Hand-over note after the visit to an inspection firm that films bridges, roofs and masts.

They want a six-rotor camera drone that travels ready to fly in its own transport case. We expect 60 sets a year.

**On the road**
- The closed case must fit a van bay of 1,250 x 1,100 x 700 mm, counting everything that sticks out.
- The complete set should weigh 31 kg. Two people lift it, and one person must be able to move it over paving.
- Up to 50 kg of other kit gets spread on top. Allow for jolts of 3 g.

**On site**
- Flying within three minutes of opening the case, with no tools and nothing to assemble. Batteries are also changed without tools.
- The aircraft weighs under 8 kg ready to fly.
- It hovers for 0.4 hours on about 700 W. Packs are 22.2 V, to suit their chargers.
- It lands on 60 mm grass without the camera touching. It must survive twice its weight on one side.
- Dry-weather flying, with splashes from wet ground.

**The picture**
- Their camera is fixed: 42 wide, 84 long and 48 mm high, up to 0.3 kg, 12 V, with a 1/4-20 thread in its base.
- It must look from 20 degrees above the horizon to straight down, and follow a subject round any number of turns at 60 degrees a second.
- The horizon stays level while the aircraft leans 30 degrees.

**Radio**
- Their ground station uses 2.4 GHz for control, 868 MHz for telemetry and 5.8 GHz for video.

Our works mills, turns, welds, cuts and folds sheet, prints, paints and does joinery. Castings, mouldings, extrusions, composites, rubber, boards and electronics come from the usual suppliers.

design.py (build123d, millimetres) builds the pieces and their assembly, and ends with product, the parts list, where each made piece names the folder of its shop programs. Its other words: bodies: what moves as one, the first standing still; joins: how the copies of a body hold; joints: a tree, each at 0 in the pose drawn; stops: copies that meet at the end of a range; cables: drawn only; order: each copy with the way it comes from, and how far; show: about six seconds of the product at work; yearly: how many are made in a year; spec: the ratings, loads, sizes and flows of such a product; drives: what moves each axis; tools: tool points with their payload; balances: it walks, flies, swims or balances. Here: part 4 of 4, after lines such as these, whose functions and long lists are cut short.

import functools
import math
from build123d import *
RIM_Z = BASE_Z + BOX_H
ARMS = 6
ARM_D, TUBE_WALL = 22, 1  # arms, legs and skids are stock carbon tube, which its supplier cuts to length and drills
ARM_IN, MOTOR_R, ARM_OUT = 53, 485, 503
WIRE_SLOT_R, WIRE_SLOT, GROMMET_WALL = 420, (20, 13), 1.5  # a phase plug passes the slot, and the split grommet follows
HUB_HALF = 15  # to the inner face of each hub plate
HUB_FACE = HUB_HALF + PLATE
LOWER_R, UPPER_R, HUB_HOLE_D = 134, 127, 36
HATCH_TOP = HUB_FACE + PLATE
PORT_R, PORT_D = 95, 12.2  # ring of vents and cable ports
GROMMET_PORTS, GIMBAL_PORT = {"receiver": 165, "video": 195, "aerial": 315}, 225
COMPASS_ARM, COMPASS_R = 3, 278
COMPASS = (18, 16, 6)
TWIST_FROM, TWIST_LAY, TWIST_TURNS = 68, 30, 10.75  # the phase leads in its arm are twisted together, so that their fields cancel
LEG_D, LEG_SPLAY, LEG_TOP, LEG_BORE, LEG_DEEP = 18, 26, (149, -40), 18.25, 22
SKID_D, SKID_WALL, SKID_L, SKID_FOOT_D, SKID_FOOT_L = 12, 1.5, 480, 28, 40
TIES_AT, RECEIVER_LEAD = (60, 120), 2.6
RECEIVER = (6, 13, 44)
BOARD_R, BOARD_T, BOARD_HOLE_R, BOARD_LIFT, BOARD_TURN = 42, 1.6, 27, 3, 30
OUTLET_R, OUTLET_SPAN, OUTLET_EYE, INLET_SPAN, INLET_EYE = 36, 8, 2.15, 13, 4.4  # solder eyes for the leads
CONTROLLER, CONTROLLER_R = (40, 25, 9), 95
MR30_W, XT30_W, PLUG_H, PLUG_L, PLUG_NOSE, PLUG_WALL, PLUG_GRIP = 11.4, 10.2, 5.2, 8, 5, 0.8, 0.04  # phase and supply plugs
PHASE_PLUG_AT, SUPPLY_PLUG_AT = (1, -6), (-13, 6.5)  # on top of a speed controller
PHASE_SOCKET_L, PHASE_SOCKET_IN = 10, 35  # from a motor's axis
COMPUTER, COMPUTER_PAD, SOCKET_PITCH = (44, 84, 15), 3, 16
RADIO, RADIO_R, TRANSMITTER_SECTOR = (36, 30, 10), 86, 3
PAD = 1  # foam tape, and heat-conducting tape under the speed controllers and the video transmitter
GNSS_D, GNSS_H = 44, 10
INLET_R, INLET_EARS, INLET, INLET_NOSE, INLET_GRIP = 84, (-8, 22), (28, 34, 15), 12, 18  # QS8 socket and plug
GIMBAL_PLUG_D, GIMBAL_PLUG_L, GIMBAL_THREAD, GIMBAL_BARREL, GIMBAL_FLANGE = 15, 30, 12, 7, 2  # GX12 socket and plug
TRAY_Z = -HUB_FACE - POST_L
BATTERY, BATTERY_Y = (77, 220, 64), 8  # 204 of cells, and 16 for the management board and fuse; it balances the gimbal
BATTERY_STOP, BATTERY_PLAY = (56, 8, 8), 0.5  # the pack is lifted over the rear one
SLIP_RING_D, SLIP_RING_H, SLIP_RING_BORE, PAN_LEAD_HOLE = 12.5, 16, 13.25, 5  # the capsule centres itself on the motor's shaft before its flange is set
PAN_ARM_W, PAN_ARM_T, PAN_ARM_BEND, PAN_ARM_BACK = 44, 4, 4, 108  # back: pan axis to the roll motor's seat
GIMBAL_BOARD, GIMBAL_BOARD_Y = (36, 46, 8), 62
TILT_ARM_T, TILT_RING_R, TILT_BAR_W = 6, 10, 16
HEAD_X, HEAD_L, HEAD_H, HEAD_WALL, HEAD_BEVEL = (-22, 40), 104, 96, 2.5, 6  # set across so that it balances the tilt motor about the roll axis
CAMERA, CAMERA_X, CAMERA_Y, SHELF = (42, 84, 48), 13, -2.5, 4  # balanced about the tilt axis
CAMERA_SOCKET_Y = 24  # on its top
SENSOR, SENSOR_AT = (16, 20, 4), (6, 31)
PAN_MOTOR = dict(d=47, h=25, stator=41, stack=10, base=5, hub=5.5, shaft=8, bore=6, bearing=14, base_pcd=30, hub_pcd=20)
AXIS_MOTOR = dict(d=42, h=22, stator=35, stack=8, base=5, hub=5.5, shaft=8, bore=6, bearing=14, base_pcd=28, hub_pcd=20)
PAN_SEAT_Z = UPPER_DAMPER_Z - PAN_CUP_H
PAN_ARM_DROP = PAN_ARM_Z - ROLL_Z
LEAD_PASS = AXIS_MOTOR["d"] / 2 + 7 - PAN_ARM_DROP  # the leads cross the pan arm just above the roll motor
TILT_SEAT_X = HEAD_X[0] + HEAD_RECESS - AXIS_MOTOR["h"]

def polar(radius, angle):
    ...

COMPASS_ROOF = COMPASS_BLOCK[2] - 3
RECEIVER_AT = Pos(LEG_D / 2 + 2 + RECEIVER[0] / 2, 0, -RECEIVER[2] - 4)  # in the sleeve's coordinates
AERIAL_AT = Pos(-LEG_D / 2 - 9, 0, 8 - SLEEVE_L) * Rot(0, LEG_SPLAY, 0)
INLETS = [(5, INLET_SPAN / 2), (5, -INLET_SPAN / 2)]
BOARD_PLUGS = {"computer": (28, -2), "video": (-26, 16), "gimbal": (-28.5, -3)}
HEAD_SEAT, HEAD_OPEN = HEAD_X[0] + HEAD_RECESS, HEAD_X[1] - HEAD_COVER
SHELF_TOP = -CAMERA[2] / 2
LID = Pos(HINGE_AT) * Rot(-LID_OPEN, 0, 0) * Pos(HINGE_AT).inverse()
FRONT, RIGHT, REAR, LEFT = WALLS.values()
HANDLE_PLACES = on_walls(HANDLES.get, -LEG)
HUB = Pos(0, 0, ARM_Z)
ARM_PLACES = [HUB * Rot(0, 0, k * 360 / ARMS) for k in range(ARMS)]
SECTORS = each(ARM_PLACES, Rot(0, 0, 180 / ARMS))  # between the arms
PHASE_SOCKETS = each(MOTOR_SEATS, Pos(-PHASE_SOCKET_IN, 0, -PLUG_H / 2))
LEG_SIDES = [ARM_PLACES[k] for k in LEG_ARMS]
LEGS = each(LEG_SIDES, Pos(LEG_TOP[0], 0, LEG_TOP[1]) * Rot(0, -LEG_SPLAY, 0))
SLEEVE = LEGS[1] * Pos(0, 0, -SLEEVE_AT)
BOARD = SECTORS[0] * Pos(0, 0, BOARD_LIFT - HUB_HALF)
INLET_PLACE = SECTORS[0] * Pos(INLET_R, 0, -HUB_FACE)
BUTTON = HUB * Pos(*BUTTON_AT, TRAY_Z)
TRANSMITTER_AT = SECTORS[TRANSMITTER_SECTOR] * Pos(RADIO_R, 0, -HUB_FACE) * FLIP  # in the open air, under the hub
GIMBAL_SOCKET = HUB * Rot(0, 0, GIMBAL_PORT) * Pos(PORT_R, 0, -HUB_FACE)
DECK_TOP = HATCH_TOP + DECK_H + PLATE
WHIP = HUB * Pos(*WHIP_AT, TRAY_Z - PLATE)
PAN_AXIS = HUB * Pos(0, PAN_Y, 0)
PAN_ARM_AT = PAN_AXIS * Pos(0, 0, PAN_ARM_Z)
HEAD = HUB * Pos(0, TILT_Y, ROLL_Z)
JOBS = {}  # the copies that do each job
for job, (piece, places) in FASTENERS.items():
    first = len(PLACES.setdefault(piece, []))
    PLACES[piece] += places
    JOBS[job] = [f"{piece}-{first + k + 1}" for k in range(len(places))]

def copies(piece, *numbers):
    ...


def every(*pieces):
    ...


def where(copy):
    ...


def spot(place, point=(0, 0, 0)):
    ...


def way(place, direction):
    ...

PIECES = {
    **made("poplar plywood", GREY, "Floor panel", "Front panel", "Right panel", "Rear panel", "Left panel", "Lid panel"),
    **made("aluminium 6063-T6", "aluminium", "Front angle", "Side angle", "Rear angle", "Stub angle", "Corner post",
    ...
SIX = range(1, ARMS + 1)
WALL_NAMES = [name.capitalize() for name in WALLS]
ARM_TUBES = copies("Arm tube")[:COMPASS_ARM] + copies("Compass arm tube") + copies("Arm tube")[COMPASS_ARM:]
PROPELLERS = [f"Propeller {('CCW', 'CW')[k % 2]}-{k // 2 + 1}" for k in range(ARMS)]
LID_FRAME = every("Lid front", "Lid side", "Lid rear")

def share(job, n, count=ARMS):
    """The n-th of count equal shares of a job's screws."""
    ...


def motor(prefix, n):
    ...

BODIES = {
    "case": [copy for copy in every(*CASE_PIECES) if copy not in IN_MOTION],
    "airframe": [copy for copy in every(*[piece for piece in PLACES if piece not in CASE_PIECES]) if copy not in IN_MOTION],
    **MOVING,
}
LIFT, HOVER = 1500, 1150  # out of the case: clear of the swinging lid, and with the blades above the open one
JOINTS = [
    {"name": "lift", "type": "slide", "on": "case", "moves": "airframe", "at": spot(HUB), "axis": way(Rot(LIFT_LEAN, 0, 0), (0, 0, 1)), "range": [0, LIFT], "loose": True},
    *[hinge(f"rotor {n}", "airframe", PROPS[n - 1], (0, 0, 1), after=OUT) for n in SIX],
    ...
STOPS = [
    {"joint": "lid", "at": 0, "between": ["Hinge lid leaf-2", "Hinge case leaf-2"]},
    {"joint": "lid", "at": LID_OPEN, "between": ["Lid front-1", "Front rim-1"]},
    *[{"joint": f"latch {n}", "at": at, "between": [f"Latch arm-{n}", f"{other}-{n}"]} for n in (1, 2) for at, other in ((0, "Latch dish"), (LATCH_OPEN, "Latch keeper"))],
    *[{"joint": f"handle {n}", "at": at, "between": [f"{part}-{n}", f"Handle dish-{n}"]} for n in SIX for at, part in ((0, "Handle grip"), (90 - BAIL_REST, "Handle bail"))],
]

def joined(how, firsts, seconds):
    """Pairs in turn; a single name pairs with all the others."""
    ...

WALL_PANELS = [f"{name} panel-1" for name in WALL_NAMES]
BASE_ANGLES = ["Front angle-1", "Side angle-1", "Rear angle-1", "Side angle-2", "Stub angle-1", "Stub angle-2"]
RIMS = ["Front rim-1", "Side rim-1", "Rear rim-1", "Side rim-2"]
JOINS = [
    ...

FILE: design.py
    *joined("glue", every("Hatch", "Flight computer"), "Computer pad-1"),
    *joined("glue", copies("Module pad"), ["Upper plate-1", "Deck-1", "Pan arm-1"]),
    *joined("glue", copies("Module pad"), every("Telemetry radio", "Satellite receiver", "Gimbal controller")),
    ["Compass-1", "Compass housing-1", "glue"],
    *joined("glue", copies("Leg tube"), copies("Leg socket")),
    *joined("glue", every("Leg tube", "Skid"), 2 * copies("Skid tee")),
    *joined("press", copies("Skid foot"), copies("Skid", 1, 1, 2, 2)),
    *joined("glue", ["Leg tube-2", "Control receiver-1", "Receiver aerial-1"], "Leg sleeve-1"),
    *joined("tie", copies("Cable tie"), "Leg tube-2"),
    *joined("glue", every("Lead bush", "Tilt bush"), 3 * ["Pan arm-1"] + ["Roll hub-1", "Tilt arm-1"]),
    ["Battery pad-1", "Battery tray-1", "glue"],
    *joined("tie", copies("Battery strap"), "Battery-1"),  # closed by hook and loop
    *joined("tie", copies("Battery strap"), "Battery tray-1"),
    *joined("press", every("Battery plug", "Phase plug", "Supply plug"), every("Battery socket", "Phase socket", "Speed controller", "Speed controller")),  # held by their sprung contacts
    *joined("snap", copies("Damper"), "Upper damper plate-1"),
    *joined("snap", copies("Damper"), "Lower damper plate-1"),
    ["Slip ring capsule-1", "Pan housing-1", "glue"],
    ["Slip ring rotor-1", "Pan motor bell-1", "glue"],
    *joined("glue", every("Camera window", "Attitude sensor"), "Camera housing-1"),
]


# ---- Order of assembly
def put(names, direction=(0, 0, 1), travel=60, place=Pos(0, 0, 0)):
    return {"put": [names] if isinstance(names, str) else list(names), "from": way(place, direction), "travel": travel}


def fit(names, direction=(0, 0, 1), travel=60):
    """Each copy comes along its own axis; those that come the same way share a step."""
    steps = {}
    for name in names:
        steps.setdefault(tuple(way(where(name), direction)), []).append(name)
    return [{"put": group, "from": list(come), "travel": travel} for come, group in steps.items()]


def one_by_one(names, direction=(0, 0, 1), travel=60):
    return [put(name, direction, travel, where(name)) for name in names]


def group(name, first, *steps):
    return {"group": name, "steps": [{"put": [first]}, *steps]}


BELOW = (0, 0, -1)
CASE_ORDER = [
    {"put": ["Floor panel-1"]},
    *one_by_one(BASE_ANGLES[:5], (0, -1, 0)), *one_by_one(BASE_ANGLES[5:], BELOW),
    *[put(panel) for panel in WALL_PANELS],
    put(copies("Corner post"), travel=RIM_Z),
    *one_by_one([f"{name} lining-1" for name in WALL_NAMES], BELOW, 10),
    *[put(bar) for bar in RIMS],
    *one_by_one(copies("Ball corner", 1, 2, 3, 4), (-1, -1, -1)),
    *one_by_one(copies("Corner brace"), (-1, -1, 0)),
    *[put([f"Handle {part}-{n}" for part in ("dish", "bail", "grip")], place=HANDLE_PLACES[n - 1]) for n in SIX],
    *[put([f"Latch dish-{n}", f"Latch arm-{n}"], place=FRONT) for n in (1, 2)],
    *[put([f"Wheel housing-{n}", f"Wheel-{n}"], (0, 1, -1), 160) for n in (1, 2)],
    *[put([f"Hinge case leaf-{n}", f"Hinge lid leaf-{n}"], place=REAR) for n in (1, 2, 3)],
    *fit(JOBS["corners"] + JOBS["posts"] + JOBS["fittings"], travel=25),
    *fit(every("Side foot", "Floor foot")), *fit(JOBS["feet"]), *fit(copies("Foot washer"), travel=20), *fit(copies("Foot nut"), travel=20),
    put("Floor foam-1", travel=RIM_Z), *fit(copies("Dish pad"), BELOW),
    put(copies("Pillar core"), travel=RIM_Z), put(copies("Pillar cheek"), travel=RIM_Z),
    put(copies("Well side"), travel=RIM_Z), put(copies("Well end"), travel=RIM_Z), *[put(layer, travel=RIM_Z) for layer in copies("Head cradle")],
    group("lid", "Lid panel-1",
          *one_by_one(LID_FRAME, (0, -1, 0)),
          *one_by_one(copies("Ball corner", 5, 6, 7, 8), (-1, -1, -1)),
          *fit(copies("Latch keeper")),
          *fit(JOBS["lid top"] + JOBS["lid sides"], travel=25),
          *[put(copies(layer), BELOW, place=LID) for layer in ("Lid grid", "Lid rib", "Lid foam", "Hold down")]),
    put("@lid", travel=80),
    *fit(JOBS["lid hinges"], travel=25),
]
GIMBAL_ORDER = [
    group("tilt arm", "Tilt arm-1", *fit(copies("Tilt stop")), *fit(JOBS["tilt stop"])),
    group("camera head", "Camera housing-1",
          put(motor("Axis", 2), (-1, 0, 0)), *fit(JOBS["tilt hub"]),
          put("@tilt arm", (-1, 0, 0)), *fit(JOBS["tilt base"]), *fit(copies("Tilt bush")),
          put("Attitude sensor-1", (1, 0, 0)), put("Camera-1", (1, 0, 0)), *fit(copies("Camera screw")),
          *fit(every("Camera window", "Camera cover")), *fit(JOBS["cover"])),
    group("damper mount", "Lower damper plate-1", put(copies("Damper")), put("Upper damper plate-1")),
    group("gimbal", "Pan arm-1",
          put(motor("Axis", 1), (0, -1, 0)), *fit(JOBS["roll base"]),
          put("Roll hub-1", (0, -1, 0)), *fit(JOBS["roll hub"]),
          put(motor("Pan", 1)), *fit(JOBS["pan hub"]), *fit(copies("Lead bush"), travel=20),
          put("Cross tube-1", (-1, 0, 0), 100), *fit(JOBS["cross tube"], travel=30), *fit(copies("Roll stop")), *fit(JOBS["roll stop"]),
          put("Module pad-3", BELOW, 20), put("Gimbal controller-1", BELOW, 20),
          put("Pan housing-1"), *fit(JOBS["pan base"]), put(every("Slip ring capsule", "Slip ring rotor")),
          put("@damper mount"), *fit(JOBS["pan flange"]),
          put("@camera head", (-1, 0, 0), 100), *fit(JOBS["tilt pin"], travel=30), *fit(JOBS["tilt arm"], travel=30)),
]
AIRCRAFT_ORDER = [
    *[group(f"drive {n}", f"Motor collar-{n}",
            put(f"Motor plate-{n}", BELOW), *fit(share("motor plates", n)),
            put(motor("Rotor", n), BELOW), *fit(share("motors", n)), put(f"Phase socket-{n}", BELOW)) for n in SIX],
    *[group(f"leg {n}", f"Skid tee-{n}",
            put(f"Skid-{n}", (0, 1, 0), SKID_L), *fit(copies("Skid foot", 2 * n - 1, 2 * n)),
            put(f"Leg tube-{n}", place=LEGS[n - 1]),
            *([put("Leg sleeve-1", travel=250, place=SLEEVE), *fit(copies("Control receiver")), *fit(copies("Receiver aerial"), BELOW)] if n == 2 else []),
            put(f"Leg socket-{n}", place=LEGS[n - 1]), *fit(share("legs", n, 2)), *fit(share("leg nuts", n, 2), travel=20)) for n in (1, 2)],
    group("avionics", "Hatch-1",
          put(copies("Deck post")), *fit(JOBS["deck feet"]), put("Computer pad-1"), put("Flight computer-1"),
          put("Deck-1"), *fit(JOBS["deck"]), put("Module pad-2"), put("Satellite receiver-1")),
    group("dome", "Dome-1", put(copies("Dome lug"), BELOW), put(copies("Dome insert"), BELOW)),
    group("compass", "Compass housing-1", put("Compass-1", BELOW)),
    *GIMBAL_ORDER,
    group("tray", "Battery tray-1",
          put(every("Aerial socket", "Whip aerial"), BELOW, 20), put("Aerial nut-1", travel=20),
          put("Arming button-1", travel=30), put("Button nut-1", BELOW, 30),
          put(every("Battery stop", "Battery pad")), *fit(JOBS["battery stops"])),
    group("aircraft", "Lower plate-1",
          put(every("Battery socket", "Gimbal socket"), BELOW), *fit(JOBS["inlet"]), put("Gimbal socket nut-1"),
          put(copies("Root clamp")), *fit(JOBS["clamp feet"] + JOBS["tray posts"]), put(copies("Tray post"), BELOW),
          put(every("Port grommet", "Board spacer", "Dome gasket") + copies("Controller pad")[:ARMS]),
          put(every("Power board", "Speed controller")), *fit(JOBS["board"]), *fit(JOBS["board nuts"]),
          put("Upper plate-1"), *fit(JOBS["clamp tops"]), *one_by_one(ARM_TUBES, (1, 0, 0), LOWER_R),
          put(copies("Phase plug")[ARMS:] + copies("Supply plug")),
          put("@avionics"), *fit(JOBS["hatch"]), *fit(JOBS["clamps"]),
          *[put(f"@leg {n}", BELOW) for n in (1, 2)], *fit(JOBS["leg sockets"]),
          *fit(copies("Leg collar"), travel=ARM_OUT), *fit(JOBS["leg collars"]), *fit(JOBS["leg tongues"]),
          put("@compass"), put("Compass cap-1", BELOW), *fit(JOBS["compass"]),
          put(copies("Arm grommet"), BELOW),
          *[put(f"@drive {n}", (1, 0, 0), place=ARM_PLACES[n - 1]) for n in SIX], *fit(JOBS["motor pins"]), *fit(JOBS["motor collars"]), *fit(copies("Arm plug")),
          *fit(copies("Phase plug")[:ARMS], (-1, 0, 0), 2 * PLUG_NOSE),
          put("Module pad-1"), put("Telemetry radio-1"), put(copies("Controller pad")[ARMS:], BELOW), put("Video transmitter-1", BELOW),
          put("@dome", travel=100), *fit(JOBS["dome"]),
          put("@tray", BELOW), put(copies("Hanger spacer"), BELOW), put("@gimbal", BELOW), *fit(JOBS["gimbal"], travel=30), put("Gimbal plug-1", BELOW, 20),
          {"put": ["Battery-1"], "path": [[0, 0, BATTERY_STOP[2] - PAD + BATTERY_PLAY], [0, 260, 0]]},
          {"put": copies("Battery strap"), "in_place": "wound"}, {"put": copies("Cable tie"), "in_place": "tied"},
          put("Battery plug-1", (1, 0, 0), INLET_NOSE + 1, INLET_PLACE),
          put(PROPELLERS, BELOW), put(copies("Propeller cap"), BELOW), *fit(JOBS["propellers"])),
    put("@aircraft", travel=RIM_Z),
]

# ---- Wiring
# 22.2 V, 135 A at most: battery (17 Ah, 255 A, fused at 150 A; its own board watches cells and thermistor) > anti-spark plug, the main cut-off (150 A) > 8 AWG leads
#         > shunt on the power board (read to 160 A) > 16 AWG leads and supply plugs > six speed controllers, each limited to 22 A > phase plugs and three 16 AWG leads
#         in each arm > motor; each rotor draws 5 A in hover, 15 A at full power.
# 5 V, fused: converter on the power board > flight computer (1 A, Pixhawk DS-009 power port), with the voltage and current signals > satellite receiver, compass,
#         telemetry radio, control receiver, arming button and the six throttle leads.
#         The button only releases the throttle outputs, and is pressed with the rotors at rest. They are started and cut from a distance, by radio,
#         and each speed controller stops its motor when its throttle pulses fail.
# 12 V 5 A: converter on the power board > 1 A fuse > video transmitter (0.25 A); and > 4 A fuse > four poles of the gimbal plug and four ways of the slip ring
#         > gimbal controller (3.75 A at most) > pan motor and encoder (five ways back through the slip ring), roll motor and encoder, and through the hollow shafts
#         to tilt motor and encoder, attitude sensor and camera. The other three poles and ways carry commands, video and their ground.
RISE, FALL, OUTWARD, INWARD, AFT, AHEAD = (0, 0, 1), (0, 0, -1), (1, 0, 0), (-1, 0, 0), (0, 1, 0), (0, -1, 0)
RED, DARK = "red silicone", "black silicone"

AWG_8, AWG_16, CORE_PITCH = 6.4, 3, 3.2  # over the silicone
BOARD_TOP = BOARD_LIFT + BOARD_T - HUB_HALF
CONTROLLER_TOP = PAD + CONTROLLER[2] - HUB_HALF
SOCKET_Z = HATCH_TOP + COMPUTER_PAD + COMPUTER[2] / 2
RADIO_Z = HUB_FACE + PAD + RADIO[2] / 2
INLET_Z = -HUB_FACE - INLET[2] / 2
GIMBAL_BOARD_Z = -PAN_ARM_T - PAD - GIMBAL_BOARD[2] / 2
SLIP_RING_TOP = PAN_SEAT_Z + SLIP_RING_H + 0.5


def via(place, *stations, body="airframe"):
    return [[body, spot(place, point), way(place, direction)] for point, direction in stations]


def cable(d, finish, *stretches):
    return {"d": d, "finish": finish, "through": [station for stretch in stretches for station in stretch]}


def into_side(side, n):
    """To the n-th socket in a long side of the flight computer."""
    return via(HUB, ((side * (COMPUTER[0] / 2 - 0.5), n * SOCKET_PITCH, SOCKET_Z), (-side, 0, 0)))


def into_end(end, x):
    return via(HUB, ((x, end * (COMPUTER[1] / 2 - 0.5), SOCKET_Z), (0, -end, 0)))


def through_hub(angle, direction, dx=0, dy=0):
    """Through a port in the lower plate and the window above it."""
    x, y = polar(PORT_R, angle)
    return via(HUB, *[((x + dx, y + dy, z * direction[2]), direction) for z in (-HUB_FACE - 3, HUB_FACE + 3)])


def off_board(plug):
    return via(BOARD, ((*BOARD_PLUGS[plug], BOARD_T), RISE))


def twisted(n):
    """Stations of core n along the compass's arm, four to a turn."""
    radius = CORE_PITCH / math.sqrt(3)
    steps = [(TWIST_FROM + TWIST_LAY * quarter / 4, 120 * n + 90 * quarter - 45) for quarter in range(round(4 * TWIST_TURNS) + 1)]
    return [((x, *polar(radius, angle)), (TWIST_LAY, *polar(math.tau * radius, angle + 90))) for x, angle in steps]


def phase_lead(k, n):
    """Core n = -1, 0 or 1: up from the plug, inward between the clamps, round into the arm, and out by its slot."""
    sector, arm, y = SECTORS[k], ARM_PLACES[k], n * CORE_PITCH
    plug, top, bend = CONTROLLER_R + PHASE_PLUG_AT[0], CONTROLLER_TOP + PLUG_L, 3 * AWG_16
    turn = bend + CORE_PITCH  # of the middle core, about a point beside the arm's end
    x, across = polar(turn - y, 195)
    out = WIRE_SLOT_R + (2.5 if n == 0 else -1)
    run = twisted(n) if k == COMPASS_ARM else [((WIRE_SLOT_R - 60, y, 0), OUTWARD)]
    return cable(AWG_16, DARK,
                 via(sector, ((plug, PHASE_PLUG_AT[1] - y, top), RISE), ((plug - bend - 1, PHASE_PLUG_AT[1] - y, top + bend + 0.5), INWARD), ((ARM_IN + 4, -4.1 - y, 7), (-1, 0, -0.2))),
                 via(arm, ((ARM_IN + x, turn + across, 3), (*polar(1, -75), -0.15)), ((ARM_IN, y, 0), OUTWARD), *run,
                     ((out - 16, y, 0), OUTWARD), ((out, y / 2, -ARM_D / 2), (0.5, 0, -1))),
                 via(PHASE_SOCKETS[k], ((-PLUG_L, y, 0), OUTWARD)))


def supply_lead(k, side):
    """From the power board, under the phase leads, and down into the plug."""
    plug, top, bend = CONTROLLER_R + SUPPLY_PLUG_AT[0], CONTROLLER_TOP + PLUG_L, 3 * AWG_16
    y = SUPPLY_PLUG_AT[1] + 2.5 * side
    return cable(AWG_16, RED if side > 0 else DARK,
                 via(SECTORS[k], ((OUTLET_R, side * OUTLET_SPAN / 2, BOARD_TOP), (1, 0.25 - 0.2 * side, 0.5)), ((ARM_IN, y - 1.5, 0), (1, 0.1, 0.8)),
                     ((plug - bend - 1, y, top + bend + 0.5), OUTWARD), ((plug, y, top), FALL)))


def arm_wiring(k):
    throttle = (into_side(1, 2), into_end(1, 0), into_side(-1, 2), into_side(-1, -2), into_end(-1, 0), into_side(1, -2))[k]
    return [
        *[supply_lead(k, side) for side in (1, -1)],
        *[phase_lead(k, n) for n in (-1, 0, 1)],
        *[cable(2, DARK, via(PHASE_SOCKETS[k], ((PHASE_SOCKET_L, y, 0), OUTWARD), ((PHASE_SOCKET_IN - 15, 0.7 * y, -2.7), (1, 0, -0.8)))) for y in (-3.5, 0, 3.5)],
        cable(1.6, "white PVC", via(SECTORS[k], ((100, 8, CONTROLLER_TOP), RISE), ((98, 7, HUB_FACE - 2), (-0.3, 0, 1)), ((72, 0, SOCKET_Z), INWARD)), throttle),
    ]


def battery_wiring(side, colour):
    y, bend = side * INLET_SPAN / 2, 3 * AWG_8 + 0.3
    eye, under = INLETS[0][0], BOARD_LIFT - HUB_HALF
    return [
        cable(AWG_8, colour, via(HUB, ((20 + y, BATTERY_Y + BATTERY[1] / 2, -56), AFT)),
              via(SECTORS[0], ((115, 113.2 + y, -52), OUTWARD), ((156 - y, 36, -38), (0, -1, 0.2)), ((INLET_R + INLET[0] / 2 + INLET_GRIP, y, INLET_Z), INWARD))),
        cable(AWG_8, colour, via(SECTORS[0], ((INLET_R - INLET[0] / 2, y, INLET_Z), INWARD), ((eye + bend, y, under - bend), INWARD), ((eye, y, under), RISE))),
    ]


def into_gimbal_socket(x, y):
    return via(GIMBAL_SOCKET, ((x, y, GIMBAL_BARREL), FALL))


def into_transmitter(x):
    """Down through the grommet beside it."""
    port = polar(PORT_R, GROMMET_PORTS["video"] - (TRANSMITTER_SECTOR + 0.5) * 360 / ARMS)
    return (via(SECTORS[TRANSMITTER_SECTOR], *[((port[0] + (x - 5) / 2.5, port[1] - 1, z), FALL) for z in (-HUB_HALF, -HUB_FACE - 1)])
            + via(TRANSMITTER_AT, ((x, RADIO[1] / 2, PAD + RADIO[2] / 2), AHEAD)))


def through_roll_shaft(x, z):
    """From the gimbal controller, round behind the pan arm, and out over the cross tube."""
    back, hub = PAN_ARM_BACK + PAN_ARM_T, PAN_ARM_BACK - AXIS_MOTOR["h"]
    return (via(PAN_ARM_AT, ((3 * x, GIMBAL_BOARD_Y + GIMBAL_BOARD[1] / 2, GIMBAL_BOARD_Z), AFT), ((2 * x, 97 + z, -24), FALL), ((x, 97 + z, LEAD_PASS + 11), FALL),
                ((x, PAN_ARM_BACK, LEAD_PASS + z), AFT), ((x, back + 2, LEAD_PASS + z), AFT), ((x, back + 16 + z, (LEAD_PASS - PAN_ARM_DROP) / 2), FALL),
                ((x, back + 2, -z - PAN_ARM_DROP), AHEAD), body="pan")
            + via(PAN_ARM_AT, ((x, hub - 3.5, -z - PAN_ARM_DROP), AHEAD), ((2 * x, hub - 12, 8 - z - PAN_ARM_DROP), (0, -0.3, 1)), ((2 * x - 8, hub - 24, 17 - z - PAN_ARM_DROP), (-1, -0.8, 0)), body="roll")
            + via(HEAD, ((TILT_SEAT_X - 3 + 1.8 * x, 75, 11 - z), AHEAD), body="roll"))


def through_tilt_shaft(y, z):
    outer = TILT_SEAT_X - TILT_ARM_T
    return via(HEAD, ((outer - 5, 36, 10 + z), (-0.25, -1, -0.2)), ((outer - 9, 9 + y, z), AHEAD), ((outer - 1, y, z), OUTWARD), body="roll")


CABLES = [
    *battery_wiring(1, RED), *battery_wiring(-1, DARK),
    *[lead for k in range(ARMS) for lead in arm_wiring(k)],
    # power board to flight computer and video transmitter
    cable(2.6, DARK, off_board("computer"), via(HUB, ((31, 8, 5), (1, -0.6, 1.2)), ((38, 5, HATCH_TOP), (0.2, 0.1, 1)), ((33, 12.5, SOCKET_Z), (-1, 0.7, 0.1))), into_side(1, 1)),
    cable(2, RED, off_board("video"), via(SECTORS[TRANSMITTER_SECTOR], ((34, 0, 6), (0.7, 1, 0)), ((58, -4, -4), (1, -0.3, -0.2)), ((78, -21, -5), (1, -0.6, 0))), into_transmitter(0)),
    # radios, satellite receiver, compass and arming button
    cable(2, DARK, via(HUB, ((RADIO_R - RADIO[0] / 2, -8, RADIO_Z), INWARD), ((46, -6, SOCKET_Z + 4), (-1, 0.2, 0))), into_side(1, 0)),
    cable(2, DARK, via(HUB, ((GNSS_D / 2, 0, DECK_TOP + 4), OUTWARD), ((44, -8, DECK_TOP - 3), (0, -0.5, -1))), into_side(1, -1)),
    cable(2, DARK, via(ARM_PLACES[COMPASS_ARM], ((COMPASS_R, 0, COMPASS_ROOF - COMPASS[2]), FALL), ((COMPASS_R - 0.5, 0, 12), FALL), ((COMPASS_R - 8, 0, 5), INWARD),
                       ((ARM_IN - 2, 0, 6), INWARD), ((39, 0, HUB_FACE), RISE)), into_side(-1, 0)),
    cable(2, DARK, via(BUTTON, ((0, 0, -18), FALL), ((-14, 2, -32), (-1, 0.2, 0)), ((-54, 62, 20), (-0.2, 0.6, 1))), through_hub(GROMMET_PORTS["video"], RISE, 0.5, -2),
          via(HUB, ((-70, -18, SOCKET_Z + 3), OUTWARD)), into_side(-1, -1)),
    cable(RECEIVER_LEAD, DARK, via(SLEEVE * RECEIVER_AT, ((0, -3, RECEIVER[2]), RISE)),
          via(LEGS[1], ((8, -8.5, -145), (-0.4, -0.25, 1)), *[((0, -(LEG_D + RECEIVER_LEAD) / 2 - 0.1, -down), RISE) for down in TIES_AT[::-1]]),
          via(LEG_SIDES[1], ((128, -20, -58), (-1, -0.2, 0.4))), through_hub(GROMMET_PORTS["receiver"], RISE), via(HUB, ((-72, 22, SOCKET_Z + 4), OUTWARD)), into_side(-1, 1)),
    cable(1.2, DARK, via(SLEEVE * RECEIVER_AT, ((0, 3, RECEIVER[2]), RISE)), via(SLEEVE, ((5, 11, 5), (-1, 0.4, 0)), ((-10, 8, -20), (-0.2, -0.2, -1)), (spot(AERIAL_AT, (0, 0, 6)), FALL))),
    cable(2.5, DARK, via(HUB, ((RADIO_R, -RADIO[1] / 2, RADIO_Z), AHEAD), ((74, -54, SOCKET_Z + 3), (-0.5, -1, 0))), through_hub(GROMMET_PORTS["aerial"], FALL),
          via(HUB, ((44, -114, -56), (-1, -0.7, -0.7))), via(WHIP, ((0, 0, 9), FALL))),
    # to the gimbal's socket: power, commands, video; from its plug, a slack loop to the slip ring
    cable(3, RED, off_board("gimbal"), via(SECTORS[TRANSMITTER_SECTOR], ((40, -4, 10), (1, 0.5, 0)), ((58, 3, 11.5), (1, 0.5, 0)), ((80, 19, 6), (1, 0.6, -0.3))), into_gimbal_socket(-2, 0)),
    cable(1.6, "white PVC", via(HUB, ((-12, 0.5 - COMPUTER[1] / 2, SOCKET_Z), AHEAD), ((-50, -64, SOCKET_Z + 2), (-1, -0.2, 0))), through_hub(GIMBAL_PORT, FALL)[:1], into_gimbal_socket(2, 2)),
    cable(1.6, DARK, via(GIMBAL_SOCKET, ((2, -2, GIMBAL_BARREL), RISE)), via(SECTORS[TRANSMITTER_SECTOR], ((106, 0, 1), AHEAD)), into_transmitter(10)),
    cable(4.5, DARK, via(GIMBAL_SOCKET, ((0, 0, -GIMBAL_FLANGE - GIMBAL_PLUG_L), FALL)),
          via(PAN_AXIS, ((-78, -24, -94), (0, 0.6, -1)), ((-50, 0, TRAY_Z - 10), OUTWARD), ((-20, 0, TRAY_Z - 11), OUTWARD), ((-2, 0, SLIP_RING_TOP), FALL))),
    # in the gimbal
    cable(1.8, DARK, via(PAN_AXIS, ((2, -2, SLIP_RING_TOP), RISE), ((1, -8.5, SLIP_RING_TOP + 6.5), AHEAD), ((0, -PAN_MOTOR["base_pcd"] / 2, SLIP_RING_TOP), FALL), ((0, -PAN_MOTOR["base_pcd"] / 2, PAN_SEAT_Z), FALL))),
    cable(3, DARK, via(where("Slip ring rotor-1"), ((0, 0, -8), FALL), body="pan"),
          via(PAN_ARM_AT, ((0, 0, -PAN_ARM_T), FALL), ((0, 11, -15), AFT), ((0, GIMBAL_BOARD_Y - GIMBAL_BOARD[1] / 2, GIMBAL_BOARD_Z), AFT), body="pan")),
    cable(2, DARK, via(PAN_ARM_AT, ((12, GIMBAL_BOARD_Y + GIMBAL_BOARD[1] / 2, GIMBAL_BOARD_Z), AFT), ((12, PAN_ARM_BACK - 2.5, -28), FALL), ((12, PAN_ARM_BACK - 2.5, 17.2 - PAN_ARM_DROP), FALL), body="pan")),
    cable(2, DARK, through_roll_shaft(1.2, 0.7), via(HEAD, ((TILT_SEAT_X + 2.5, 18, 11), (0, -1, -0.3)), body="roll")),
    cable(2, DARK, through_roll_shaft(-1.2, 0.7), through_tilt_shaft(-1, 0.5),
          via(HEAD, ((HEAD_SEAT, -1, 0.5), OUTWARD), ((HEAD_SEAT + 6, 1, 7), RISE), ((HEAD_SEAT + 6, 10, 24), (0, 0.4, 1)), ((CAMERA_X - 10, 19, 36), OUTWARD),
              ((CAMERA_X, CAMERA_Y + CAMERA_SOCKET_Y, SHELF_TOP + CAMERA[2]), FALL), body="tilt")),
    cable(1.2, "white PVC", through_roll_shaft(0, -1.3), through_tilt_shaft(1.2, -1),
          via(HEAD, ((HEAD_SEAT + 1, 1.2, -1), OUTWARD), ((HEAD_SEAT + 5.5, 6, -1.5), AFT), ((HEAD_SEAT + 5.5, 28, -26), FALL), ((SENSOR_AT[0] - SENSOR[0] / 2, SENSOR_AT[1], 4.5 - HEAD_H / 2), OUTWARD), body="tilt")),
]

product = {
    "name": "Camera hexacopter in transport case",
    "yearly": 60,
    "pieces": PIECES,
    "bodies": BODIES,
    "joins": JOINS,
    "joints": JOINTS,
    "stops": STOPS,
    "drives": [
        *[{"joint": f"rotor {n}", "by": [f"Rotor motor stator-{n}", f"Rotor motor bell-{n}"], "rated": 0.3, "peak": 0.55, "speed": 30000, "brake": False} for n in SIX],
        {"joint": "pan", "by": ["Pan motor stator-1", "Pan motor bell-1"], "rated": 0.2, "peak": 0.3, "speed": 90, "brake": False},
        *[{"joint": name, "by": [f"Axis motor stator-{n}", f"Axis motor bell-{n}"], "rated": 0.1, "peak": 0.18, "speed": 90, "brake": False} for n, name in ((1, "roll"), (2, "tilt"))],
    ],
    "tools": [{"on": "Camera housing-1", "at": spot(HEAD), "payload_kg": 0.3}],
    "balances": True,
    "cables": CABLES,
    "order": CASE_ORDER + AIRCRAFT_ORDER,
    "show": [
        {"move": {"lift": HOVER}, "seconds": 1.5},
        *[{"move": {**{f"rotor {n}": turns * (360 if n % 2 else -360) for n in SIX}, **gimbal}, "seconds": 1.5, "steady": True}
          for turns, gimbal in ((3, {"pan": 70, "tilt": 80}), (6, {"pan": -70, "roll": 30, "tilt": 30}), (9, {"pan": 0, "roll": 0, "tilt": 0}))],
    ],
    "spec": {"grams": 31000, "volts": 22.2, "watts": 700, "run_hours": 0.4},
}
